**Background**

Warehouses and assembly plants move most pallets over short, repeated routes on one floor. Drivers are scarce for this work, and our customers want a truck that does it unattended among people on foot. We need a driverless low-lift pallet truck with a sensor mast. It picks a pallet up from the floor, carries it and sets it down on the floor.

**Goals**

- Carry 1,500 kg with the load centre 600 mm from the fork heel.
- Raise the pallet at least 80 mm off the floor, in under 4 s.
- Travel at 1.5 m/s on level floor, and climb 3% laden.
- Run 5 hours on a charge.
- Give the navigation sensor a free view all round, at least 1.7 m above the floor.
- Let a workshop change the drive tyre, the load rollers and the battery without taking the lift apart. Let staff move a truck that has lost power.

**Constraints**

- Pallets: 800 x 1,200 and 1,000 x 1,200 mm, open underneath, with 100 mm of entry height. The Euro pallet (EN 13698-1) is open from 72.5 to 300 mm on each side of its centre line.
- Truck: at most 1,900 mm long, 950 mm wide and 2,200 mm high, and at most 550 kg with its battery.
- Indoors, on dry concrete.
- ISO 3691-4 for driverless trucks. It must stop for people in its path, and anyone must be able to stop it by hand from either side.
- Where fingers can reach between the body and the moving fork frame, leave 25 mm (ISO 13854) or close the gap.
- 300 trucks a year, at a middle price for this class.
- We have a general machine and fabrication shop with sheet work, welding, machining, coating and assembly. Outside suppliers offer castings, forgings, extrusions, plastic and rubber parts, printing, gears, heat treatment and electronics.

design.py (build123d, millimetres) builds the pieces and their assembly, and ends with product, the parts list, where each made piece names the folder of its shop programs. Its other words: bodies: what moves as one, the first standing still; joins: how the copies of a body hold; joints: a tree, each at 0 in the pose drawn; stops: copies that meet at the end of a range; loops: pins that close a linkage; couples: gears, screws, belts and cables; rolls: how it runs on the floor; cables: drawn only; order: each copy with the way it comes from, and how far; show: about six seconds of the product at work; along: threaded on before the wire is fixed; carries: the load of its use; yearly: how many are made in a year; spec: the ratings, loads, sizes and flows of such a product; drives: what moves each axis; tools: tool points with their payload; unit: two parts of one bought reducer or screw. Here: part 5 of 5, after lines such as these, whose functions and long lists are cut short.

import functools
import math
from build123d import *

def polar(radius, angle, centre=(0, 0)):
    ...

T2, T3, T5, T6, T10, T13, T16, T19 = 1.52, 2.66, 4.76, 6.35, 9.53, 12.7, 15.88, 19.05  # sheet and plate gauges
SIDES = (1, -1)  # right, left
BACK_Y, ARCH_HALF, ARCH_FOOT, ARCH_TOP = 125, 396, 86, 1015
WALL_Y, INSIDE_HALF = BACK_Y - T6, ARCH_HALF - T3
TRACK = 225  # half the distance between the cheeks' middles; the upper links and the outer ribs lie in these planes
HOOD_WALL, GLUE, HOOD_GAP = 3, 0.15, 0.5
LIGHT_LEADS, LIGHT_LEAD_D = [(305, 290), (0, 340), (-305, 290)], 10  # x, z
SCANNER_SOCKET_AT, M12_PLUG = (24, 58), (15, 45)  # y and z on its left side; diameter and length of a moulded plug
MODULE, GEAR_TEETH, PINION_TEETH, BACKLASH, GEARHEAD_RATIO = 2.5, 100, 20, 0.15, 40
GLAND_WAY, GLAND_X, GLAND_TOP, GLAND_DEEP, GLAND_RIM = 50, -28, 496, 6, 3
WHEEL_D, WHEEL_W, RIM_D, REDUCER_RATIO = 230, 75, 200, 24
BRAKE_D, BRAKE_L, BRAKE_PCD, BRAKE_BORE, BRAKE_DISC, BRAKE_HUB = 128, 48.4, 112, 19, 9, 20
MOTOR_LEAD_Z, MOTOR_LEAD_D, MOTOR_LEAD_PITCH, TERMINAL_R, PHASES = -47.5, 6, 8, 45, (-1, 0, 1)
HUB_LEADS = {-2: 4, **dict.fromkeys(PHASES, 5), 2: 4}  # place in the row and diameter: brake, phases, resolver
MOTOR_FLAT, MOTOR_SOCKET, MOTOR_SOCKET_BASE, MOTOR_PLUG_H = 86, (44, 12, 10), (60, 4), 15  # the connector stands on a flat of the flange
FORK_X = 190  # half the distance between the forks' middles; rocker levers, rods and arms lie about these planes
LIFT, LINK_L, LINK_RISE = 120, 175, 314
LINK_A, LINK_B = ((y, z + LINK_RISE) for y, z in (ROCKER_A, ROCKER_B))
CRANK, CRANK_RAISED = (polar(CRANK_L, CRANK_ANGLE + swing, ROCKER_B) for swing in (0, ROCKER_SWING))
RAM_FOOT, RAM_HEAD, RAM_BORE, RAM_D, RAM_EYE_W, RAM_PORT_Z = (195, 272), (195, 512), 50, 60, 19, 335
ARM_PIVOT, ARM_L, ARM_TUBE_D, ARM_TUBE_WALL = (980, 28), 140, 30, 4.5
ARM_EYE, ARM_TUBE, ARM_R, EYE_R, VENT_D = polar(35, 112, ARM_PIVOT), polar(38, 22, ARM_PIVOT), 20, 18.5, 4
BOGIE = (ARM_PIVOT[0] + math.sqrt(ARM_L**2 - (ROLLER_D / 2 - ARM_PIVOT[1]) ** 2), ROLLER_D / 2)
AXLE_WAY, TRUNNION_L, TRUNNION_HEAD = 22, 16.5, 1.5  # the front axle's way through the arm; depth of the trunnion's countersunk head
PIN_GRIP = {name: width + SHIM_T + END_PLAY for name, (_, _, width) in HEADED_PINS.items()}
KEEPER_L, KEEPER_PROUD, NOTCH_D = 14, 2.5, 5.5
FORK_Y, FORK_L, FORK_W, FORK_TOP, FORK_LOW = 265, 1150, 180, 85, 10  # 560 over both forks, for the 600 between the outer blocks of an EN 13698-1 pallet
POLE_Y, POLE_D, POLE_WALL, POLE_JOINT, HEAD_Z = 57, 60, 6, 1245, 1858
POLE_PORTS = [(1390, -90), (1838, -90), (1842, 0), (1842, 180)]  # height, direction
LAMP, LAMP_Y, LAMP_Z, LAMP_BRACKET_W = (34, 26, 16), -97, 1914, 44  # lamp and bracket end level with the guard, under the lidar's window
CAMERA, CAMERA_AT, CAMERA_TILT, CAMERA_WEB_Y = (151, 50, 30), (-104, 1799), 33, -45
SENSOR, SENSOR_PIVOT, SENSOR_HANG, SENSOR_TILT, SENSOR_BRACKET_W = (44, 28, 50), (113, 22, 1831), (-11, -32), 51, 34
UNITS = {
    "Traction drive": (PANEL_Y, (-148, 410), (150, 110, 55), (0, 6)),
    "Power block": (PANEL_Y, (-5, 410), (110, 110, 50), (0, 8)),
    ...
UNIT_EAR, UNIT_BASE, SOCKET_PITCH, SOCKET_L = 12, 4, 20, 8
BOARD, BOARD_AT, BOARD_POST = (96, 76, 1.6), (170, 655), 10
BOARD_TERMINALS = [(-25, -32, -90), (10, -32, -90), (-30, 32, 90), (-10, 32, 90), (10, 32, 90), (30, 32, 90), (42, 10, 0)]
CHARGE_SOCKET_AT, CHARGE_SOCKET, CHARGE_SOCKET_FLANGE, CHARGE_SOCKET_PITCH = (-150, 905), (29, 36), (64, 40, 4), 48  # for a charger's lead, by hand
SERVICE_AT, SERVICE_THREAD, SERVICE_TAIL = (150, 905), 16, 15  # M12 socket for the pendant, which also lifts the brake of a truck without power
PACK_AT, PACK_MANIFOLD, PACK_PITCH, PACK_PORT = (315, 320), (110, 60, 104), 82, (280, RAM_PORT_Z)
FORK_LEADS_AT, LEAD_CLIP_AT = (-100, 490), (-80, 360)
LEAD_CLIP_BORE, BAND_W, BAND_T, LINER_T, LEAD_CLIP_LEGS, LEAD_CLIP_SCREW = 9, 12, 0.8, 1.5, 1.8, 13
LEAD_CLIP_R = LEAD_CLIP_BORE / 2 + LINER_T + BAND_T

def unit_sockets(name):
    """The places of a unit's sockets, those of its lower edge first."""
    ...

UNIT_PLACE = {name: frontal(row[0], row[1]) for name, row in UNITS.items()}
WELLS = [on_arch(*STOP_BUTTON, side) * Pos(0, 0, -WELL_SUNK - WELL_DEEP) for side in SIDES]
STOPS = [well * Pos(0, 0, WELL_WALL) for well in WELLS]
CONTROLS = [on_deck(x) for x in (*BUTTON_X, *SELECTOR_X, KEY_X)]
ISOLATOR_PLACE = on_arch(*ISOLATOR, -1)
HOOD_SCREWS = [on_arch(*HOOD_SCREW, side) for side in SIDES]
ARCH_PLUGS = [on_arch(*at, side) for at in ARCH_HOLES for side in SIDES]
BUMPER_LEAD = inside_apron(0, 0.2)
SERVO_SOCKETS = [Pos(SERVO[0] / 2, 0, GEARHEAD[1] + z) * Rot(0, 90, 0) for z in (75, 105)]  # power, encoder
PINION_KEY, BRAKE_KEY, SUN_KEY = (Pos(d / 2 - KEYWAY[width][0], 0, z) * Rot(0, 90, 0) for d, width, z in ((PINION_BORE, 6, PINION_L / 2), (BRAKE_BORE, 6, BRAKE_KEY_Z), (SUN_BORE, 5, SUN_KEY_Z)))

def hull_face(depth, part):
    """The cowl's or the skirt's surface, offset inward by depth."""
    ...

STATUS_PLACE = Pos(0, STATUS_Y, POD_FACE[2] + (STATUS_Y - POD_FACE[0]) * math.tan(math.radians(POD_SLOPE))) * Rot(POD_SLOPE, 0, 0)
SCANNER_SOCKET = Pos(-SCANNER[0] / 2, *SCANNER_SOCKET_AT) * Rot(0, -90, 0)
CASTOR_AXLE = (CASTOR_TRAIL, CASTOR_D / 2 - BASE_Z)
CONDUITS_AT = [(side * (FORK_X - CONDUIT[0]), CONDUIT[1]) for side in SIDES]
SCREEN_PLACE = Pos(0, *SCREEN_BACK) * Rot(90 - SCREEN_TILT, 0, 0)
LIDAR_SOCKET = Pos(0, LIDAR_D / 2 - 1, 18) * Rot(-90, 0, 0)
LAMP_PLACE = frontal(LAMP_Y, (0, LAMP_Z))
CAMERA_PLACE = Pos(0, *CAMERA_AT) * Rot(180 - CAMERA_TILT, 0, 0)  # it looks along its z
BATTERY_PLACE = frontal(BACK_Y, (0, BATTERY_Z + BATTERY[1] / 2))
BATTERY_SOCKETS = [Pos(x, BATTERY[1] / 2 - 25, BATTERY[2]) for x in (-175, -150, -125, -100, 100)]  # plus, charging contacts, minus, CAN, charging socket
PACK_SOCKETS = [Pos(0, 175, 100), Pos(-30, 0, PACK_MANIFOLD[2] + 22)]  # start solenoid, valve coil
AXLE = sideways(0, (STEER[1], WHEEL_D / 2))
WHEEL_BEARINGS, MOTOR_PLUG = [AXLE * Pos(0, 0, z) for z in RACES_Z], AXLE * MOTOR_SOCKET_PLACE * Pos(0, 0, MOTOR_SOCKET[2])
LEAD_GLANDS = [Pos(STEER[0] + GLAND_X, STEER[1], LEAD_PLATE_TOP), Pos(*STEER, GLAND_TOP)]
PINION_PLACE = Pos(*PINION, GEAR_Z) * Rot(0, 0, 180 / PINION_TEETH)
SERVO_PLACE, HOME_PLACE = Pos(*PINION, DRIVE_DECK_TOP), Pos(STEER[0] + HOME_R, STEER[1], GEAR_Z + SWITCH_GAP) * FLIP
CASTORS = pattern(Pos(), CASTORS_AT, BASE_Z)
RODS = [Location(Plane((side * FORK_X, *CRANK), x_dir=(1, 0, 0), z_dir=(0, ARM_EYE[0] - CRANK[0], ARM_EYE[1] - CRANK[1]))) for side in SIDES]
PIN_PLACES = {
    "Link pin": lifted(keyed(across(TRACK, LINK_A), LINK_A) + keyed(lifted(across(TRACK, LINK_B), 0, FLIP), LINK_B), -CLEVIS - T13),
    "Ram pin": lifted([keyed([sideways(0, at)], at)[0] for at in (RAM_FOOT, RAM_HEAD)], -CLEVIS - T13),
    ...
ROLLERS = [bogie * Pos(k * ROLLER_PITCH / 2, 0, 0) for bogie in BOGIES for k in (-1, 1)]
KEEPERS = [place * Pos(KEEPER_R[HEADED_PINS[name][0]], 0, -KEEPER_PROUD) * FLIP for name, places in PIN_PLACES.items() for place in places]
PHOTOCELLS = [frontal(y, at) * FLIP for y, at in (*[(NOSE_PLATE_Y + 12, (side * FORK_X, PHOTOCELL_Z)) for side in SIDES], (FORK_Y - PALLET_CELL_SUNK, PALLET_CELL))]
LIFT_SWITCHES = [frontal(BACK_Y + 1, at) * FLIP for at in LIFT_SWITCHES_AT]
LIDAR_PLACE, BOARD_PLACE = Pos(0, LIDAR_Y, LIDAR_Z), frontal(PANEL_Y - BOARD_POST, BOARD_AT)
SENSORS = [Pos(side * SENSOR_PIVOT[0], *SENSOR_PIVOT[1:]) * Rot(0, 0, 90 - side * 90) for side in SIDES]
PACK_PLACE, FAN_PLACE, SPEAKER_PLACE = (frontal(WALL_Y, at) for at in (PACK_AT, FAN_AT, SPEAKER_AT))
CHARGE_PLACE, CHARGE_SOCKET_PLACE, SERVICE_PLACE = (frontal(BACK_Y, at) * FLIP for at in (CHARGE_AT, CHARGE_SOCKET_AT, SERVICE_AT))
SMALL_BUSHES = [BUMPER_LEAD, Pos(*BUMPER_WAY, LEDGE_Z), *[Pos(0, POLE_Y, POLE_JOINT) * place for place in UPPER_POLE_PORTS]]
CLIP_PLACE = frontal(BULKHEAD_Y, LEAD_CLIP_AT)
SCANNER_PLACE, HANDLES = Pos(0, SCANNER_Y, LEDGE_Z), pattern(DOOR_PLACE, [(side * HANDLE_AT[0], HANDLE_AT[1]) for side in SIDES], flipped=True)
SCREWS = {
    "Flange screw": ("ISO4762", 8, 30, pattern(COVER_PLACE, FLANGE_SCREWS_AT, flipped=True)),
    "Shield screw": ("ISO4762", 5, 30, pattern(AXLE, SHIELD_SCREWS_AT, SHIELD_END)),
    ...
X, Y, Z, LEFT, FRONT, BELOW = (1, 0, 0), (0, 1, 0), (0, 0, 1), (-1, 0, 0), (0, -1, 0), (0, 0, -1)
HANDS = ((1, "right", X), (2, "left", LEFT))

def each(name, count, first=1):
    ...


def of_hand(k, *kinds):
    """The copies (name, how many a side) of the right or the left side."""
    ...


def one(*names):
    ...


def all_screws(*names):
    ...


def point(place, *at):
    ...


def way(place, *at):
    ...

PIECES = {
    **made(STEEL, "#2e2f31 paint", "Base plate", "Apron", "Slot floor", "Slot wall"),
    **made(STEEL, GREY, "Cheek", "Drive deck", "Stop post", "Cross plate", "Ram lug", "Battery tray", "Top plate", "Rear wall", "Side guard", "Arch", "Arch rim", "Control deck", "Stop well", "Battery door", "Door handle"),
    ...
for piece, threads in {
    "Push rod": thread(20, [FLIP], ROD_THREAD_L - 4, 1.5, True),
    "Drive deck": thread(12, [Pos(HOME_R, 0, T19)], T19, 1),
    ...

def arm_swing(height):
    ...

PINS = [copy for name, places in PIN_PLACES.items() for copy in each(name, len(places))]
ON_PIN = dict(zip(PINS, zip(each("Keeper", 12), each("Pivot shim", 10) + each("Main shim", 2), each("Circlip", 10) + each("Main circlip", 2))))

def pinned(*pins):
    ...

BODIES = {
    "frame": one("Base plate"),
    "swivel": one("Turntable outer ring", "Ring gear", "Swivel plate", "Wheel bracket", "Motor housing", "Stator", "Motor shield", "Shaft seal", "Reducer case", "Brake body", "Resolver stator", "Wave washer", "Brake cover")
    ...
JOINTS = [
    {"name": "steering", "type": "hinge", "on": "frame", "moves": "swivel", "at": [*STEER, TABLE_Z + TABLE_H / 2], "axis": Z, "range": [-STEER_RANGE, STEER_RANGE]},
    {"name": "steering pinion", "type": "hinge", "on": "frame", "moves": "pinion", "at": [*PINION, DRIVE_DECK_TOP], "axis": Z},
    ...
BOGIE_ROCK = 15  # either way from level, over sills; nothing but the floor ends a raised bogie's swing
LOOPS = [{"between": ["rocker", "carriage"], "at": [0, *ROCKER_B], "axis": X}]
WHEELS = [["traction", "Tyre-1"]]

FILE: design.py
for k, hand, outward in HANDS:
    x, link_x = outward[0] * FORK_X, outward[0] * TRACK
    BODIES |= {
        f"{hand} castor": [f"Castor fork-{k}"],
        f"{hand} castor wheel": [f"Castor wheel-{k}"],
        f"{hand} link": of_hand(k, ("Link plate", 2), ("Link spacer", 1)) + pinned(f"Link pin-{k}", f"Link pin-{k + 2}") + each("Pivot shim", 4, 9 + 4 * k),
        f"{hand} arm": of_hand(k, ("Arm plate", 2), ("Arm tube", 1), ("Eye pin", 1)) + each("Pin screw", 2, 3 + 2 * k) + each("Main bush", 2, 3 + 2 * k) + each("Bush", 2, 5 + 2 * k),
        f"{hand} rod": of_hand(k, ("Push rod", 1), ("Rod sleeve", 1), ("Rod end", 1), ("Rod nut", 1)) + each("Main bush", 2, 7 + 2 * k),
        f"{hand} bogie": of_hand(k, ("Bogie plate", 2), ("Trunnion", 2), ("Bogie spring pin", 4), ("Roller axle", 2), ("Roller shim", 4), ("Roller bearing inner ring", 4)),
    }
    JOINTS += [
        {"name": f"{hand} castor swivel", "type": "hinge", "on": "frame", "moves": f"{hand} castor", "at": point(CASTORS[k - 1], 0, 0, -16), "axis": Z},
        {"name": f"{hand} castor wheel", "type": "hinge", "on": f"{hand} castor", "moves": f"{hand} castor wheel", "at": point(CASTORS[k - 1], 0, *CASTOR_AXLE), "axis": X},
        {"name": f"{hand} link", "type": "hinge", "on": "frame", "moves": f"{hand} link", "at": [link_x, *LINK_A], "axis": X},
        {"name": f"{hand} arm", "type": "hinge", "on": "carriage", "moves": f"{hand} arm", "at": [x, *ARM_PIVOT], "axis": X},
        {"name": f"{hand} rod", "type": "hinge", "on": f"{hand} arm", "moves": f"{hand} rod", "at": [x, *ARM_EYE], "axis": X},
        {"name": f"{hand} bogie", "type": "hinge", "on": f"{hand} arm", "moves": f"{hand} bogie", "at": [x, *BOGIE], "axis": X, "range": [-BOGIE_ROCK, round(arm_swing(LIFT)) + BOGIE_ROCK], "after": {"lift": LIFT}, "holds_by": "load"},
    ]
    LOOPS += [{"between": [f"{hand} link", "carriage"], "at": [link_x, *LINK_B], "axis": X}, {"between": [f"{hand} rod", "rocker"], "at": [x, *CRANK], "axis": X}]
    WHEELS += [[f"{hand} castor wheel", f"Castor wheel-{k}"]]
    for n, roller in ((2 * k - 1, f"{hand} inner roller"), (2 * k, f"{hand} outer roller")):
        BODIES[roller] = of_hand(n, ("Load roller", 1), ("Roller bearing outer ring", 2))
        JOINTS += [{"name": roller, "type": "hinge", "on": f"{hand} bogie", "moves": roller, "at": point(ROLLERS[n - 1], 0, 0, 0), "axis": X}]
        WHEELS += [[roller, f"Load roller-{n}"]]


def joined(how, *groups):
    """Each copy of a group's first list with each of its second, or one to one where both are as long."""
    return [[a, b, how] for firsts, seconds in groups for a, b in (zip(firsts, seconds) if len(firsts) == len(seconds) else ((a, b) for a in firsts for b in seconds))]


def twice(copies):
    return [copy for copy in copies for _ in range(2)]


CHEEKS, FORKS, TIPS, RIBS = each("Cheek", 2), each("Fork", 2), each("Fork tip", 2), each("Carriage rib", 4)
JOINS = joined(
    "weld",  # MIG fillet seams
    (one("Apron", "Slot wall") + CHEEKS + one("Rear wall"), one("Base plate")), (one("Slot floor", "Arch", "Rear wall"), one("Apron")), (one("Slot wall"), one("Slot floor")),
    (CHEEKS, one("Drive deck", "Cross plate", "Battery tray", "Top plate", "Rear wall")), (each("Stop post", 2), one("Drive deck")), (each("Ram lug", 2) + one("Drive deck"), one("Cross plate")),
    (one("Collar"), one("Top plate")), (each("Side guard", 2), one("Rear wall")), (one("Rear wall", "Arch rim") + each("Stop well", 2), one("Arch")), (one("Control deck"), one("Arch rim")),
    (one("Wheel bracket"), one("Swivel plate")), (each("Door handle", 2), one("Battery door")),
    (one("Carriage top") + FORKS + each("Carriage side", 2) + RIBS + each("Carriage lug", 2), one("Bulkhead")), (RIBS + each("Carriage lug", 2), one("Carriage top")),
    (each("Pivot block", 4), twice(FORKS)), (TIPS, FORKS), (each("Nose plate", 2), TIPS), (each("Conduit", 2), FORKS),
    (each("Rocker lever", 4), one("Rocker tube")), (each("Rocker lever", 4), twice(each("Rocker boss", 2))),
    (each("Link plate", 4), twice(each("Link spacer", 2))), (each("Arm plate", 4), twice(each("Arm tube", 2))), (each("Push rod", 2), each("Rod sleeve", 2)),
    (["Collar-2"], one("Lower pole")), (one("Screen holder", "Head plate"), one("Upper pole")), (one("Lamp bracket", "Camera bracket") + each("Sensor bracket", 2), one("Head plate")),
    (each("Holder rib", 2), one("Screen holder")), (each("Lamp gusset", 2), one("Lamp bracket")), (each("Lamp gusset", 2), one("Head plate")),
) + joined(
    "glue",  # methacrylate on the hood, foam tape under the lights so that they peel off, retaining compound in the motor
    (one("Skirt", "Right insert", "Left insert", "Right boss", "Left boss"), one("Cowl")), (one("Light strip", "Right indicator", "Left indicator", "Pod"), one("Skirt")), (one("Status window"), one("Pod")),
    (one("Stator"), one("Motor housing")), (one("Rotor", "Resolver rotor"), one("Rotor shaft")),
) + joined(
    "press",  # spring pins and the seal are sold oversize and drawn as fitted; the threaded inserts are melted in
    (each("Bush", 10), 2 * CHEEKS + RIBS[::3] + each("Arm plate", 4)), (each("Main bush", 12), each("Rocker lever", 4) + each("Arm plate", 4) + twice(each("Rod sleeve", 2))),
    (each("Main bush", 4), twice(each("Rocker boss", 2))), (each("Threaded insert", 2), one("Right boss", "Left boss")), (each("Drive bush", 6), one("Wheel bell")),
    (each("Shaft bearing inner ring", 2), one("Rotor shaft")), (one("Shaft seal"), one("Motor shield")),
    (each("Wheel bearing outer ring", 2), one("Wheel rim")), (each("Roller bearing outer ring", 8), twice(each("Load roller", 4))),
    (each("Small cable bush", 6), one("Apron", "Base plate") + 4 * one("Upper pole")), (each("Large cable bush", 4), one("Rear wall", "Rear wall", "Head plate", "Rear wall")),
    (one("Pole cable bush", "Window edging"), one("Top plate", "Electrical plate")), (each("Tube plug", 2), one("Rocker tube")), (one("Pole grommet"), one("Lower pole")),
    (each("Keeper", 12), [f"Link plate-{k}" for k in (2, 3, 1, 4)] + ["Ram lug-2", "Carriage lug-2"] + 2 * each("Rocker lever", 2, 2) + RIBS[::3]),
    (each("Trunnion", 4), each("Bogie plate", 4)), (each("Bogie spring pin", 8), 2 * each("Bogie plate", 2) + 2 * each("Bogie plate", 2, 3)), (each("Bogie spring pin", 8), twice(each("Roller axle", 4))),
) + joined(
    "snap",
    ([ON_PIN[pin][-1] for pin in PINS] + one("Brake circlip"), PINS + one("Rotor shaft")),
    (each("Hole plug", 4) + one("Pole grommet"), one("Arch")), (each("Lead gland", 2), one("Lead plate", "Lead bracket")),
)


def put(copies, source=None, travel=60, **more):
    return {"put": [copies] if isinstance(copies, str) else copies} | ({"from": source, "travel": travel} if source else {}) | more


def group(name, *steps):
    return {"group": name, "steps": list(steps)}


def drive_in(name, first=0, count=None):
    """Steps that drive screws in along their axes, those of one direction together."""
    _, _, length, places = SCREWS[name]
    ways = {}
    for k, place in list(enumerate(places, 1))[first:][:count]:
        ways.setdefault(tuple(way(place)), []).append(f"{name}-{k}")
    return [put(copies, source, length + 2) for source, copies in ways.items()]


def pin_in(name, k, *onward):
    """A pin, and from its far end the shim and the circlip. onward: the pin's way out of the frame."""
    place, pin = PIN_PLACES[name][k - 1], f"{name}-{k}"
    return [put(pin, path=[way(place, 0, 0, -math.ceil(PIN_GRIP[name]) - 7), *onward]), *[put(copy, way(place), 8) for copy in ON_PIN[pin][1:]]]


def keepers_in(*numbers):
    return [put(f"Keeper-{k}", way(KEEPERS[k - 1]), KEEPER_L) for k in numbers]


def switch_in(name, knob, k, nut, place):
    return [put([f"{name} barrel-{k}", f"{name} {knob}-{k}"], way(place), 40), put(f"Panel nut-{nut}", way(place, *BELOW), 40 if name == "Isolator" else 14), put(f"{name} contacts-{k}", way(place, *BELOW), 10)]


def roller_in(n):
    """A load roller is changed in the same way on the truck, with the forks up and blocked."""
    rings = lambda k: [f"Roller bearing inner ring-{k}", f"Roller bearing outer ring-{k}"]
    return [
        group(f"roller {n}", put(f"Load roller-{n}"), put(rings(2 * n - 1), X, 20), put(rings(2 * n), LEFT, 20)),
        put([f"@roller {n}"], BELOW, 80), put(each("Roller shim", 2, 2 * n - 1), BELOW), put(f"Roller axle-{n}", X, 115), put(each("Bogie spring pin", 2, 2 * n - 1), BELOW, 40),
    ]


def arm_unit(k):
    a, b = 2 * k - 1, 2 * k
    return [
        *[group(f"bogie side {n}", put(f"Bogie plate-{n}"), put(f"Trunnion-{n}", inward, 30)) for n, inward in ((a, LEFT), (b, X))],
        group(f"rod {k}", put(f"Rod sleeve-{k}"), put(f"Push rod-{k}", FRONT, 20), put(f"Main bush-{8 + a}", X, 22), put(f"Main bush-{8 + b}", LEFT, 22), put(f"Rod nut-{k}", way(RODS[0], *BELOW), 40)),
        group(f"arm {k}", put(f"Arm tube-{k}"), put(f"Arm plate-{a}", X, 10), put(f"Arm plate-{b}", LEFT, 10), put([f"Bush-{6 + a}", f"Main bush-{4 + a}"], X, 22), put([f"Bush-{6 + b}", f"Main bush-{4 + b}"], LEFT, 22),
              put([f"@rod {k}"], Z, 50), put(f"Eye pin-{k}", X, 135), *drive_in("Pin screw", 2 + b, 2),
              *[put([f"@bogie side {n}"], path=[[inward * (TRUNNION_L + 1.5), 0, 0], [0, 0, -70]]) for n, inward in ((a, -1), (b, 1))], *roller_in(a), *roller_in(b)),
    ]


ORDER = [
    # the drive frame is welded up, and its pivot seats are reamed while its sides are open; then its skin goes on, and it is coated
    put("Base plate-1"), put(CHEEKS, Z), put("Cross plate-1", Y), put("Drive deck-1", FRONT, 260), put(each("Stop post", 2), BELOW, 30),
    put(each("Ram lug", 2), Y), put("Battery tray-1", Y, 220), put("Top plate-1", Z), put("Collar-1", Z), put("Rear wall-1", Y, 120), put(each("Side guard", 2), Y),
    put("Slot wall-1", BELOW), put("Slot floor-1", BELOW), put("Apron-1", BELOW, 120), put("Arch-1", Y, 130), put("Arch rim-1", FRONT, 10), put("Control deck-1", FRONT),
    *[put(f"Stop well-{k}", way(well), 30) for k, well in enumerate(WELLS, 1)],
    put(["Bush-1", "Bush-3"], X, 18), put(["Bush-2", "Bush-4"], LEFT, 18), *keepers_in(5),
    put("Small cable bush-1", way(BUMPER_LEAD), 10), put("Small cable bush-2", Z, 10), put(each("Large cable bush", 2), Y, 10), put("Large cable bush-4", FRONT, 10), put("Pole cable bush-1", BELOW, 10),
    put("Pole grommet-1", Z, 10), *[put(f"Hole plug-{k}", way(place), 12) for k, place in enumerate(ARCH_PLUGS, 1)],
    # drive unit
    group("swivel", put("Swivel plate-1"), put("Wheel bracket-1", BELOW)),
    group("rotor", put("Rotor shaft-1"), put("Rotor-1", X, 115), put("Resolver rotor-1", LEFT, 60), put(["Shaft bearing inner ring-1", "Shaft bearing outer ring-1"], LEFT, 65), put(["Shaft bearing inner ring-2", "Shaft bearing outer ring-2"], X, 50)),
    group("rim", put("Wheel rim-1"), *[put([f"Wheel bearing {ring} ring-{k}" for ring in ("inner", "outer")], source, 25) for k, source in ((1, LEFT), (2, X))]),
    group("bell", put("Wheel bell-1"), put(each("Drive bush", 6), LEFT, 12)),
    group("gearing", put("Motor shield-1"), put("Shaft seal-1", X, 12), put("Wave washer-1", LEFT, 20), put(one("Reducer case", "Reducer sun", "Reducer output"), X, 10), *drive_in("Reducer screw")),
    group("hub motor", put("Motor housing-1"), put("Resolver stator-1", X, 100), *drive_in("Resolver screw"), put("Stator-1", X, 100), put(["@rotor"], X, 160), put("Sun key-1", Y, 10), put(["@rim"], X, 130), put(["@gearing"], X, 80), *drive_in("Shield screw"),
          put(one("Motor socket", "Motor plug"), Z, 30), *drive_in("Connector screw"),
          put("Tyre-1", X, 160), put(each("Drive sleeve", 6), X, 85), *drive_in("Bell screw"), put(["@bell"], X, 90), *drive_in("Output screw"),
          put("Brake key-1", Y, 10), put(one("Brake body", "Brake disc"), LEFT, 50), put("Brake circlip-1", LEFT, 30), *drive_in("Brake screw")),
    group("drive unit", put(["@swivel"]), put(["@hub motor"], X, 200), *drive_in("Flange screw"), put("Brake cover-1", LEFT, 55), *drive_in("Cover screw"),
          put("Ring gear-1", Z, 10), put("Lead plate-1", Z, 25), *drive_in("Lead plate screw"), put("Lead gland-1", Z, 25),
          put(one("Turntable inner ring", "Turntable outer ring"), Z, 10), *drive_in("Turntable screw"), put("Turntable hub-1", Z, 15)),
    put(["@drive unit"], BELOW, 320), *drive_in("Hub screw"),
    group("gearmotor", put(one("Steering motor", "Steering shaft")), put("Pinion key-1", way(PINION_PLACE * PINION_KEY), 6), put("Pinion-1", BELOW, 45), put("Pinion washer-1", BELOW, 10), *drive_in("Pinion screw")),
    put(["@gearmotor"], path=[[0, 0, 85], [0, -150, 0]]), put(all_screws("Gearhead screw"), path=[[0, 0, 115], [0, -230, 0]]),
    put("Home switch-1", Z, 75), put("Switch nut-1", Z, 30),
    *[put(of_hand(k, ("Castor plate", 1), ("Castor fork", 1), ("Castor wheel", 1)), BELOW, 120) for k, _, _ in HANDS], *drive_in("Castor screw"),
    put("Bumper-1", FRONT, 400), *drive_in("Bumper screw"), put("Scanner-1", Z, 55), *drive_in("Scanner screw"), put("Scanner plug-1", LEFT, 12),
    # what is screwed to the rear wall
    put("Power pack-1", FRONT, 130), *drive_in("Pack screw"), put(one("Fan", "Speaker", "Main fuse", "Contactor", "Control fuse"), FRONT, 130), put("Fan guard-1", FRONT, 30), *drive_in("Fan screw"), *drive_in("Speaker screw"), *drive_in("Unit screw", 18),
    put(one("Charge block", "Pilot pad") + each("Charge pad", 2), Y, 20), *drive_in("Charge screw"), put(each("Lift switch", 2), FRONT, 20), put(each("Switch nut", 2, 2), FRONT, 45),
    put("Charge socket-1", Y, 40), *drive_in("Socket screw"), put("Service socket-1", Y, 20), put("Bridging plug-1", Y, 10),
    *[step for k in (1, 2) for step in (*switch_in("Button", "cap", k, k, CONTROLS[k - 1]), *switch_in("Selector", "grip", k, 2 + k, CONTROLS[k + 1]))], *switch_in("Key switch", "lock", 1, 5, CONTROLS[4]),
    *[step for k in (1, 2) for step in switch_in("Stop button", "head", k, 5 + k, STOPS[k - 1])], *switch_in("Isolator", "knob", 1, 8, ISOLATOR_PLACE),
    # fork carriage with its linkage; the ribs' seats are reamed before the carriage's sides are welded on
    group("rocker", put("Rocker tube-1"), put("Rocker lever-2", X, 70), put("Rocker lever-3", LEFT, 70), put("Rocker boss-1", X), put("Rocker boss-2", LEFT),
          put("Rocker lever-1", X, 30), put("Rocker lever-4", LEFT, 30), put(["Main bush-1", "Main bush-3"], X, 22), put(["Main bush-2", "Main bush-4"], LEFT, 22),
          put("Tube plug-1", X, 15), put("Tube plug-2", LEFT, 15), *keepers_in(7, 8, 9, 10)),
    *[group(f"link {k}", put(f"Link spacer-{k}"), put(f"Link plate-{2 * k - 1}", X, 15), put(f"Link plate-{2 * k}", LEFT, 15), *keepers_in(k, 2 + k)) for k, _, _ in HANDS],
    *arm_unit(1), *arm_unit(2),
    group("carriage", put("Bulkhead-1"), put("Carriage top-1", Z), put(each("Carriage lug", 2) + RIBS, FRONT, 120), put(each("Carriage side", 2), FRONT, 120), put(FORKS, Y),
          put(each("Conduit", 2), BELOW, 80), put(TIPS, Y), put(each("Pivot block", 4) + each("Nose plate", 2), BELOW, 80),
          put("Bush-5", X, 22), put("Bush-6", LEFT, 22), *keepers_in(6, 11, 12),
          put(each("Photocell", 3), FRONT, 25), put(each("Photocell nut", 3), FRONT, 45), put(one("Lead clip band", "Lead clip liner"), FRONT, 20), *drive_in("Clip screw"),
          *[step for k, _, outward in HANDS for step in (put([f"@arm {k}"], BELOW, 90), put(each("Main shim", 2, 3 + 2 * k), BELOW, 40), put(f"Arm pin-{k}", outward, 175))], *drive_in("Pin screw", 0, 4),
          *[put([f"Rod end-{k}", f"Rod end ball-{k}"], way(RODS[0], *BELOW), 60) for k, _, _ in HANDS], put(["@rocker"], path=[[0, 0, 12], [0, -120, 0]]), put(each("Main shim", 2, 3), Z),
          *[step for k, _, outward in HANDS for step in (*pin_in("Main pin", k, [80 * outward[0], 0, 0]), *pin_in("Crank pin", k), put([f"@link {k}"], FRONT, 120),
                                                         put(each("Pivot shim", 2, 11 + 4 * k), BELOW), *pin_in("Link pin", 2 + k))],
          put(one("Ram barrel", "Ram rod"), FRONT, 100), *pin_in("Ram pin", 2)),
    put(["@carriage"], Y, 130), put(each("Pivot shim", 2, 11), BELOW), *pin_in("Ram pin", 1),
    *[step for k, _, outward in HANDS for step in (*pin_in("Rocker pin", k, [0, 20, 0], [0, 0, -170]), put(each("Pivot shim", 2, 9 + 4 * k), FRONT, 200), *pin_in("Link pin", k, [-90 * outward[0], 0, 0]))],
    # pole and head
    group("lower pole", put("Lower pole-1"), put("Collar-2", Z)),
    put(["@lower pole"], Z, 160), *drive_in("Pole screw", 0, 2),
    group("lidar", put("Lidar plate-1"), put(one("Lidar base", "Lidar hood"), Z, 10), *drive_in("Lidar screw")),
    group("head", put("Upper pole-1"), put("Screen holder-1", BELOW, 280), put(each("Holder rib", 2), Z), put("Head plate-1", Z), put("Lamp bracket-1", Z), put(each("Lamp gusset", 2), FRONT),
          put(one("Camera bracket") + each("Sensor bracket", 2), BELOW),
          *[put(f"Small cable bush-{k}", way(SMALL_BUSHES[k - 1]), 8) for k in range(3, 7)], put("Large cable bush-3", Z, 10),
          put("Lamp-1", FRONT), *drive_in("Lamp screw"), put(each("Lidar post", 4), Z, 12), put(["@lidar"], Z), *drive_in("Post screw"), put("Guard-1", Z, 140), *drive_in("Guard screw"),
          put(one("Camera", "Camera window"), way(CAMERA_PLACE)), *drive_in("Camera screw"), put(each("Side sensor", 2), BELOW), *drive_in("Sensor screw"),
          put(one("Screen case", "Screen glass"), way(SCREEN_PLACE), 20), *drive_in("Screen screw")),
    put(["@head"], Z), *drive_in("Pole screw", 2),
    # electrics, battery and hood
    group("panel", put("Electrical plate-1"), put("Window edging-1", FRONT, 10), put(one(*list(UNITS)[:6]), FRONT), *drive_in("Unit screw", 0, 18), put(each("Board post", 4), FRONT, 10), put("Lamp board-1", FRONT), *drive_in("Board screw"),
          put("Lead bracket-1", Y), *drive_in("Lead bracket screw"), put("Lead gland-2", Z, 10)),
    put(["@panel"], FRONT, 200), *drive_in("Plate screw"),
    group("door", put("Battery door-1"), put(each("Door handle", 2), Y)),
    group("battery", put("Battery-1"), put(["@door"], Y), *drive_in("Battery screw")),
    put(["@battery"], Y, 230), *drive_in("Door screw"), *drive_in("Battery stop"),
    group("pod", put("Pod-1"), put("Status window-1", way(STATUS_PLACE), 10), put("Pod bezel-1", FRONT, 10), put(each("Bezel screw", 4), FRONT, 12)),
    *[group(f"{hand} boss", put(f"{hand.capitalize()} boss-1"), put(f"Threaded insert-{k}", way(HOOD_SCREWS[k - 1]), 10)) for k, hand, _ in HANDS],
    group("hood", put("Cowl-1"), put("Skirt-1", Y, 250), put(one("Right insert", "Left insert"), Y, 250), put(["@right boss"], Y), put(["@left boss"], Y), put(one("Light strip", "Right indicator", "Left indicator"), FRONT, 30), put(["@pod"], FRONT, 90)),
    put(["@hood"], FRONT, 350), *drive_in("Hood screw"), put(each("Pod washer", 2), Z, 10), *drive_in("Pod screw"),
]

# ---- Cables ----
BEND = 3.1  # diameters
RED, BLUE, DARK, ORANGE, GREEN, PALE, YELLOW = (f"{colour} rubber" for colour in ("#c0281e", "#1f4fa8", "black", "#e8701a", "#2f8a3c", "#9a9ca0", "#e6c20e"))


def port(place, *at):
    return (place * Pos(*at)).position


def socket(name, k):
    return port(UNIT_PLACE[name] * unit_sockets(name)[k], 0, 0, SOCKET_L)


def terminal(k):
    x, y, mouth = BOARD_TERMINALS[k]
    return port(BOARD_PLACE, *polar(4, mouth, (x, y)), BOARD[2] + 4)


def front_of(place, x, half, depth):
    """On the face of a contact block that looks toward the hood."""
    return min((port(place, x, side * half, -depth) for side in SIDES), key=lambda at: at.Y)


def behind_light(k):
    x, z = LIGHT_LEADS[k]
    return hull_face(HOOD_WALL, "cowl").find_intersection_points(Axis((x, 0, z), FRONT))[0][0]


def route(start, moves="", end=None):
    """The corners of a run along the axes: "z500 x" goes to z = 500, and then to the end's x."""
    points = [Vector(at) for at in (start if isinstance(start, list) else [start])]
    for move in moves.split():
        at, axis = list(points[-1]), "xyz".index(move[0])
        at[axis] = float(move[1:]) if move[1:] else list(end)[axis]
        points.append(Vector(at))
    return points if end is None else [*points[:-1], Vector(end)]


def station(body, at, heading):
    return [body, [round(v, 2) for v in at], [round(v, 4) for v in heading]]


def rounded(body, points, d):
    """The stations of a run whose corners are rounded."""
    ways = [(b - a).normalized() for a, b in zip(points, points[1:])]
    stations = [station(body, points[0], ways[0])]
    for corner, a, b in zip(points[1:], ways, ways[1:]):
        setback = BEND * d * math.tan(math.radians(a.get_angle(b) / 2))
        stations += [station(body, corner - a * setback, a), station(body, corner + b * setback, b)]
    return [*stations, station(body, points[-1], ways[-1])]


def cable(d, finish, start, moves, end, moving=None, slack=()):
    """From a load to its socket. moving: a body and the run on it; from there the cable hangs free, or through the stations of its slack, to start."""
    return {"d": d, "finish": finish, "through": [*(rounded(*moving, d) if moving else []), *slack, *rounded("frame", route(start, moves, end), d)]}


def through_clip(angle):
    """The corners of one of the three leads in the clip on the bulkhead."""
    x, z = polar(LEAD_CLIP_BORE / 2 - 2.15, angle, (0, LEAD_CLIP_R))
    return [port(CLIP_PLACE, x, y, z) for y in (-40, 10)]


def fork_lead(side):
    cell, (x, z) = port(PHOTOCELLS[side < 0], 0, 0, -45 - SOCKET_L), CONDUITS_AT[side < 0]
    return route([cell, cell - (0, 40, 0), (x, cell.Y - 40, z)], f"y228 x{LEAD_CLIP_AT[0] + side * 5} z240") + through_clip(side * 60 - 90)


def hub_lead(finish, k, moves, end):
    """From the motor's plug through both glands, beside the four others; between the glands it is 4 mm slack, and steering twists the row a quarter of a turn either way."""
    d, y = HUB_LEADS[k], k * MOTOR_LEAD_PITCH
    low, high = ([port(gland, 0, y, z) for z in (-GLAND_DEEP, GLAND_RIM)] for gland in LEAD_GLANDS)
    held = [station("swivel", at, Z) for at in (port(MOTOR_PLUG, y, 0, MOTOR_PLUG_H), *low)]
    return cable(d, finish, high[0], f"z{524 + 6 * k} {moves}", end, slack=held)


def motor_lead(d, finish, start, moves):
    """From a part of the hub motor to its connector."""
    return {"d": d, "finish": finish, "through": rounded("swivel", route(start, moves), d)}


def service_port(angle):
    return port(SERVICE_PLACE, *polar(4, angle), -SERVICE_TAIL)


def sensor_lead(side):
    x, z = polar(SENSOR[1] / 2, SENSOR_TILT + 90, SENSOR_HANG)
    return [port(SENSORS[side < 0], x, side * 20, z), *[(side * reach, POLE_Y - 2, POLE_PORTS[2][0]) for reach in (56, 10)]]


# 48 V rail: battery, 52 Ah, 150 A -> main fuse 125 A -> isolator -> contactor -> power block
#   traction drive, 50 A, 120 A peak -> hub motor, its brake (24 V 1.3 A) and its resolver, by three cores and two cables through the turntable to the motor's plug
#     The brake's lead is looped through the service socket. The pendant, plugged in there in place of the bridging plug, drives the truck in manual mode;
#     on a truck without power its own cell lifts the brake while its button is held
#   steering drive, 12 A, 36 A peak -> steering motor, its encoder and the home switch, a cable each
#   power pack, 32 A, through its start solenoid
#   ahead of the contactor: a short link of 16 mm2 -> control fuse 10 A -> key switch -> converter, 6 A, and the precharge relay, which fills the drives before the contactor closes
#     With the key out nothing draws from the battery
#   charging contacts and charging socket: each has its own fused port on the battery, whose relay is closed by the charger's pilot voltage, so that a flat truck charges too
# 24 V rail: converter, 10 A -> safety controller, navigation controller, lamp board
#   safety controller, 2.5 A. In: stop buttons, bumper, scanner, fork tips, control deck, pendant, and by the safety bus wheel speed and steering angle.
#     Out: contactor coil, precharge relay, lowering valve, and by the safety bus both drives' safe stop and torque-off.
#     It picks the scanner's field by speed and steering, and holds the truck to 0.3 m/s forks first and wherever the nose swings beyond that field (ISO 3691-4).
#     Scanner and fork tips stop the truck on the motor's ramp; stop buttons and bumper cut the drives and the pump, let the brake fall in and hold the forks
#   navigation controller, 4 A: screen, camera, lidar, warning lamp and side sensors through the pole, lift switches, speaker;
#     CAN to the battery (charge, temperature, warnings) and, with 24 V for their logic, to the drives
#   lamp board, 1.5 A: light strip, indicators, fan and pump solenoid
# A cable holds all leads of its load. Those through the pole and the forks are threaded before their plugs go on.
# The other plugs, and the ties that fix the looms to the frame every 150 mm, are left out
CABLES = [
    # 48 V: 8 across is one core of 16 mm2, 10 across two silicone cores of 6 mm2; the thinner ones have cores of 1.5 mm2
    cable(8, RED, port(BATTERY_PLACE * BATTERY_SOCKETS[0], 0, 0, SOCKET_L), "y-120 x-235 z680 x y z", socket("Main fuse", 0)),  # battery plus
    cable(8, RED, front_of(ISOLATOR_PLACE, 12, 28, 44), "y0 x-280 y50 z830 x-335 y x z", socket("Main fuse", 1)),  # fuse to isolator
    cable(8, RED, front_of(ISOLATOR_PLACE, -12, 28, 44), "y0 z620 x-255 y x z", socket("Contactor", 3)),  # isolator to contactor
    cable(8, RED, socket("Contactor", 0), "z355 x-245 y z505 x z", socket("Power block", 4)),  # switched plus
    cable(8, DARK, port(BATTERY_PLACE * BATTERY_SOCKETS[2], 0, 0, SOCKET_L), "y-130 x-75 z520 y-180 x y z", socket("Power block", 1)),  # battery minus
    cable(10, ORANGE, socket("Traction drive", 5), "z505 x z", socket("Power block", 0)),  # traction drive
    cable(10, ORANGE, port(PACK_PLACE * PACK_SOCKETS[0], 0, 15, 0), "y-20 x245 y-183 x y z", socket("Power block", 3)),  # pump motor
    cable(10, ORANGE, port(CHARGE_PLACE, 0, 0, 0), "y80 x-275 z540 y-132 x-213 z x y", port(BATTERY_PLACE * BATTERY_SOCKETS[1], 0, 0, SOCKET_L)),  # charging contacts, with the pilot core
    cable(10, ORANGE, port(CHARGE_SOCKET_PLACE, 0, 0, -CHARGE_SOCKET[1]), "y-10 x z835 y-120 z y", port(BATTERY_PLACE * BATTERY_SOCKETS[4], 0, 0, SOCKET_L)),  # charging socket, with the pilot core
    cable(8, RED, socket("Contactor", 2), "z", socket("Control fuse", 0)),  # plus from before the main contact
    cable(5, RED, socket("Control fuse", 1), "z740 y10 z895 x y-60 z y", front_of(CONTROLS[4], -7, 19, 34)),  # the same, fused, to the key switch
    cable(5, RED, front_of(CONTROLS[4], 7, 19, 34), "y-60 z800 y-130 z525 y-170 x y z", socket("Power block", 2)),  # and from there, switched
    cable(6, ORANGE, socket("Steering drive", 3), "z520 x z", socket("Power block", 6)),  # steering drive
    cable(5, ORANGE, socket("Converter", 2), "z500 y-180 x y z", socket("Power block", 5)),  # converter
    # motors, brake and feedback
    *[motor_lead(5, ORANGE, port(AXLE, k * MOTOR_LEAD_PITCH, TERMINAL_R, MOTOR_LEAD_Z), f"z{WHEEL_D / 2 + MOTOR_FLAT}") for k in PHASES],  # stator to connector
    motor_lead(4, GREEN, port(AXLE, 2 * MOTOR_LEAD_PITCH, 28.5, MOTOR_LEAD_Z), f"z{WHEEL_D / 2 + MOTOR_FLAT}"),  # resolver to connector
    motor_lead(4, DARK, port(AXLE, -4, BRAKE_D / 2, -84), f"z218 x{MOTOR_LEAD_Z - MOTOR_SOCKET[1] / 2}"),  # brake to connector
    *[hub_lead(ORANGE, k, "y x z", socket("Traction drive", 4) + (-5 * k, 0, 0)) for k in PHASES],  # traction motor, a silicone core of 6 mm2 for each phase
    hub_lead(GREEN, 2, "y x z", socket("Traction drive", 2)),  # resolver
    hub_lead(DARK, -2, "y-92 x z745 y-120 z860 y-10 z y", service_port(-90)),  # brake
    cable(4, DARK, service_port(30), "y95 z870 x115 y-110 z585 x y-150 z520 y z", socket("Traction drive", 3)),  # brake, from the service socket to its output
    cable(6, ORANGE, port(SERVO_PLACE * SERVO_SOCKETS[0], 0, 0, SOCKET_L), "x-55 z543 y x z", socket("Steering drive", 0)),  # steering motor
    cable(5, GREEN, port(SERVO_PLACE * SERVO_SOCKETS[1], 0, 0, SOCKET_L), "x-70 y-110 z470 y-160 x z510 y z", socket("Steering drive", 1)),  # steering encoder
    cable(4, PALE, port(HOME_PLACE, 0, 0, -85 - SOCKET_L), "z375 x105 z340 y x150 z495 x z", socket("Steering drive", 2)),  # home switch
    # down the pole, each with its supply
    cable(5, BLUE, [port(SCREEN_PLACE, 0, 0, -SOCKET_L), (0, 15, POLE_PORTS[0][0]), (0, 45, POLE_PORTS[0][0])], "z810 x-75 y x z", socket("Navigation controller", 11)),  # screen
    cable(5, BLUE, [port(CAMERA_PLACE, 0, 0, -CAMERA[2] / 2 - SOCKET_L), (0, -78.7, POLE_PORTS[1][0])], "y55 z810 x45 y x z", socket("Navigation controller", 13)),  # depth camera
    cable(5, BLUE, port(LIDAR_PLACE * LIDAR_SOCKET, 0, 0, SOCKET_L), "y65 z810 x65 y z750 x z", socket("Navigation controller", 14)),  # lidar
    cable(4, PALE, [LAMP_PLACE.position, (0, -84, LAMP_Z), (0, -84, 1873), (8, 63, 1873)], "z825 y-85 z740 x y z", socket("Navigation controller", 16)),  # warning lamp
    cable(4, PALE, sensor_lead(1), "z835 y-130 z735 y-160 x y z", socket("Navigation controller", 15)),  # right sensor
    cable(4, PALE, sensor_lead(-1), "z820 x-65 y x z", socket("Navigation controller", 12)),  # left sensor
    # 24 V, pairs
    cable(5, PALE, terminal(0), "z580 x z", socket("Converter", 1)),  # lamp board
    cable(5, PALE, socket("Navigation controller", 7), "z520 x z", socket("Converter", 0)),  # navigation controller
    cable(4, PALE, socket("Safety controller", 4), "z565 y-170 x y z", socket("Converter", 3)),  # safety controller
    # buses
    cable(4, BLUE, socket("Traction drive", 1), "z515 y-150 z560 y x z", socket("Navigation controller", 0)),  # CAN, traction
    cable(4, BLUE, socket("Steering drive", 4), "z510 x140 z555 y-180 x y z", socket("Navigation controller", 6)),  # CAN, steering
    cable(4, BLUE, socket("Safety controller", 6), "z575 x z", socket("Navigation controller", 8)),  # safety controller
    cable(4, BLUE, terminal(1), "z595 y-170 x90 y z565 x z", socket("Navigation controller", 10)),  # lamp board
    cable(4, BLUE, port(BATTERY_PLACE * BATTERY_SOCKETS[3], 0, 0, SOCKET_L), "y-115 z745 y-155 z580 x y z", socket("Navigation controller", 3)),  # CAN, battery
    # safety circuit, two channels each
    cable(4, YELLOW, socket("Traction drive", 0), "z515 y-150 z565 x y z", socket("Safety controller", 2)),  # safety bus, traction: wheel speed in, safe stop and torque-off out
    cable(4, YELLOW, socket("Steering drive", 5), "z495 y-170 z465 x z565 y z", socket("Safety controller", 3)),  # safety bus, steering: angle in, torque-off out
    cable(4, YELLOW, socket("Contactor", 1), "z385 y z560 x z", socket("Safety controller", 0)),  # contactor coil
    cable(4, YELLOW, socket("Power block", 7), "z494 y-170 x z574 y z", socket("Safety controller", 9)),  # precharge relay
    cable(4, YELLOW, port(PACK_PLACE * PACK_SOCKETS[1], 0, 0, 0), "y-32 z755 y-93 x y z", socket("Safety controller", 13)),  # lowering valve
    cable(4, YELLOW, front_of(STOPS[0], 0, 19, 34), "y-25 x0 y-85 z740 x y z", socket("Safety controller", 12)),  # right stop button
    cable(4, YELLOW, front_of(STOPS[1], 0, 19, 34), "y-5 x-205 z740 y x z", socket("Safety controller", 10)),  # left stop button
    cable(4, YELLOW, port(BUMPER_LEAD, 0, 0, -T6), "x-352 z210 y68 x-275 z527 y x z", socket("Safety controller", 5)),  # bumper
    cable(4, YELLOW, port(SCANNER_PLACE * SCANNER_SOCKET, 0, 0, M12_PLUG[1]), "x-98 y-175 z295 y-210 z335 x y-185 z600 y-150 z570 y z", socket("Safety controller", 1)),  # scanner
    # control deck, looped from switch to switch
    cable(5, PALE, port(CONTROLS[0], -7, 0, -47), "z810 y-70 z750 y x z", socket("Safety controller", 11)),  # control deck
    cable(4, PALE, port(CONTROLS[0], 7, 0, -47), "z905 x z", port(CONTROLS[1], -7, 0, -47)),  # first to second button
    cable(4, PALE, port(CONTROLS[1], 7, 0, -47), "z910 x z", port(CONTROLS[2], -7, 0, -47)),  # to the left selector: creep or full speed
    cable(4, PALE, port(CONTROLS[2], 7, 0, -47), "z895 x z", port(CONTROLS[3], -7, 0, -47)),  # to the right selector: manual or automatic
    cable(4, PALE, port(CONTROLS[3], 7, 0, -47), "z905 x z", port(CONTROLS[4], -7, 0, -47)),  # to the key switch's second contact
    cable(4, PALE, service_port(150), "y50 x185 z x y", port(CONTROLS[3], 0, 19, -34)),  # pendant, live while the right selector stands at manual
    # outputs of the lamp board, pairs; those of the lights hang free, long enough to be unplugged there once the hood is drawn off
    cable(4, DARK, behind_light(1), "y-205 x30 z460 x70 z360 y-160 x110 z715 y x z", terminal(2)),  # light strip
    cable(4, DARK, behind_light(2), "y-130 z345 x130 y-160 z720 y x z", terminal(3)),  # left indicator
    cable(4, DARK, behind_light(0), "y z500 x280 z380 x255 z730 x z", terminal(4)),  # right indicator
    cable(4, DARK, port(FAN_PLACE, 0, -40, 12), "z680 x245 y z715 x z", terminal(5)),  # fan
    cable(4, DARK, port(PACK_PLACE * PACK_SOCKETS[0], 0, -15, 0), "y-20 x245 z y x", terminal(6)),  # pump solenoid
    # the navigation controller's other sockets
    cable(4, DARK, port(SPEAKER_PLACE, 0, 0, 32), "y60 x-245 y-150 z510 x z560 y z", socket("Navigation controller", 1)),  # speaker
    cable(4, PALE, port(LIFT_SWITCHES[0], 0, 0, -45 - SOCKET_L), "y x z", socket("Navigation controller", 2)),  # forks down
    cable(4, PALE, port(LIFT_SWITCHES[1], 0, 0, -45 - SOCKET_L), "y-110 z570 x-65 y x z", socket("Navigation controller", 9)),  # forks up
    cable(4, YELLOW, (-95, BACK_Y + 3, 495), "y55 z545 x-65 y-165 z580 x y z", socket("Safety controller", 8), ("carriage", fork_lead(1))),  # right fork tip

    cable(4, YELLOW, (-105, BACK_Y + 3, 495), "y75 z550 x-15 y-175 z575 x y z", socket("Safety controller", 7), ("carriage", fork_lead(-1))),  # left fork tip
    cable(4, PALE, (-100, BACK_Y + 3, 485), "y10 z532 x10 y-155 x50 z575 x y z", socket("Navigation controller", 4), ("carriage", route(port(PHOTOCELLS[2], 0, 0, -45 - SOCKET_L), f"y186 z200 x{LEAD_CLIP_AT[0]} z240") + through_clip(90))),  # pallet in place
    # not a cable but the pressure hose: thermoplastic DN5, 210 bar, with a swaged G1/4 fitting at each end
    cable(10, DARK, (160, 165, RAM_PORT_Z), "x y", Vector(PACK_PORT[0], WALL_Y + 8, RAM_PORT_Z), ("ram barrel", route((RAM_D / 2 + 10, RAM_FOOT[0], RAM_PORT_Z), "x55"))),
]


def lift_to(height):
    """The floor keeps the bogies level while their arms swing."""
    return {"move": {"lift": height, "right bogie": arm_swing(height), "left bogie": arm_swing(height)}, "seconds": 0.25, "steady": True}


product = {
    "name": "Driverless low-lift pallet truck",
    "yearly": 300,
    "pieces": PIECES,
    "bodies": BODIES,
    "joins": JOINS,
    "joints": JOINTS,
    "loops": LOOPS,
    "stops": [{"joint": "lift", "at": at, "between": one("Ram rod", "Ram barrel")} for at in (0, LIFT)],
    "couples": [
        {"follows": "steering pinion", "drive": "steering", "ratio": -GEAR_TEETH / PINION_TEETH, "between": one("Pinion", "Ring gear")},
        {"follows": "traction rotor", "drive": "traction", "ratio": REDUCER_RATIO, "between": one("Reducer sun", "Reducer output"), "unit": True},
    ],
    "rolls": {"along": FRONT, "wheels": WHEELS},
    "drives": [
        {"joint": "steering", "by": one("Steering motor", "Steering shaft"), "rated": 200, "peak": 400, "speed": 90},  # 1.27 N m x 200 x 0.8
        {"joint": "traction", "by": one("Stator", "Rotor"), "rated": 130, "peak": 315, "speed": 750, "brake": True},  # 5.8 and 14 N m x 24 x 0.94
        {"joint": "lift", "by": one("Ram barrel", "Ram rod"), "rated": 19600, "peak": 21600, "speed": 40, "brake": True},  # 100 and 110 bar; the rated load takes 82. What holds it is the check valve, not a brake
    ],
    "tools": [{"on": "Bulkhead-1", "at": [0, FORK_Y + 600, FORK_TOP], "payload_kg": 1500}],
    "carries": [{"on": FORKS, "newtons": 14700}],
    "cables": CABLES,
    "order": ORDER,
    "show": [
        {"move": {"roll": -500}, "seconds": 1.2},
        *[lift_to(LIFT * k / 6) for k in range(1, 7)],
        {"light": True, "seconds": 0.3},
        {"move": {"roll": 0}, "seconds": 1.2},
        {"move": {"steering": 70}, "seconds": 0.8},
        {"move": {"steering": 0}, "seconds": 0.8},
        *[lift_to(LIFT * k / 6) for k in range(5, -1, -1)],
    ],
    "spec": {
        "size": [1710, 840, 1990],
        "grams": 480000,
        "volts": 48,
        "run_hours": 5,
    },
}
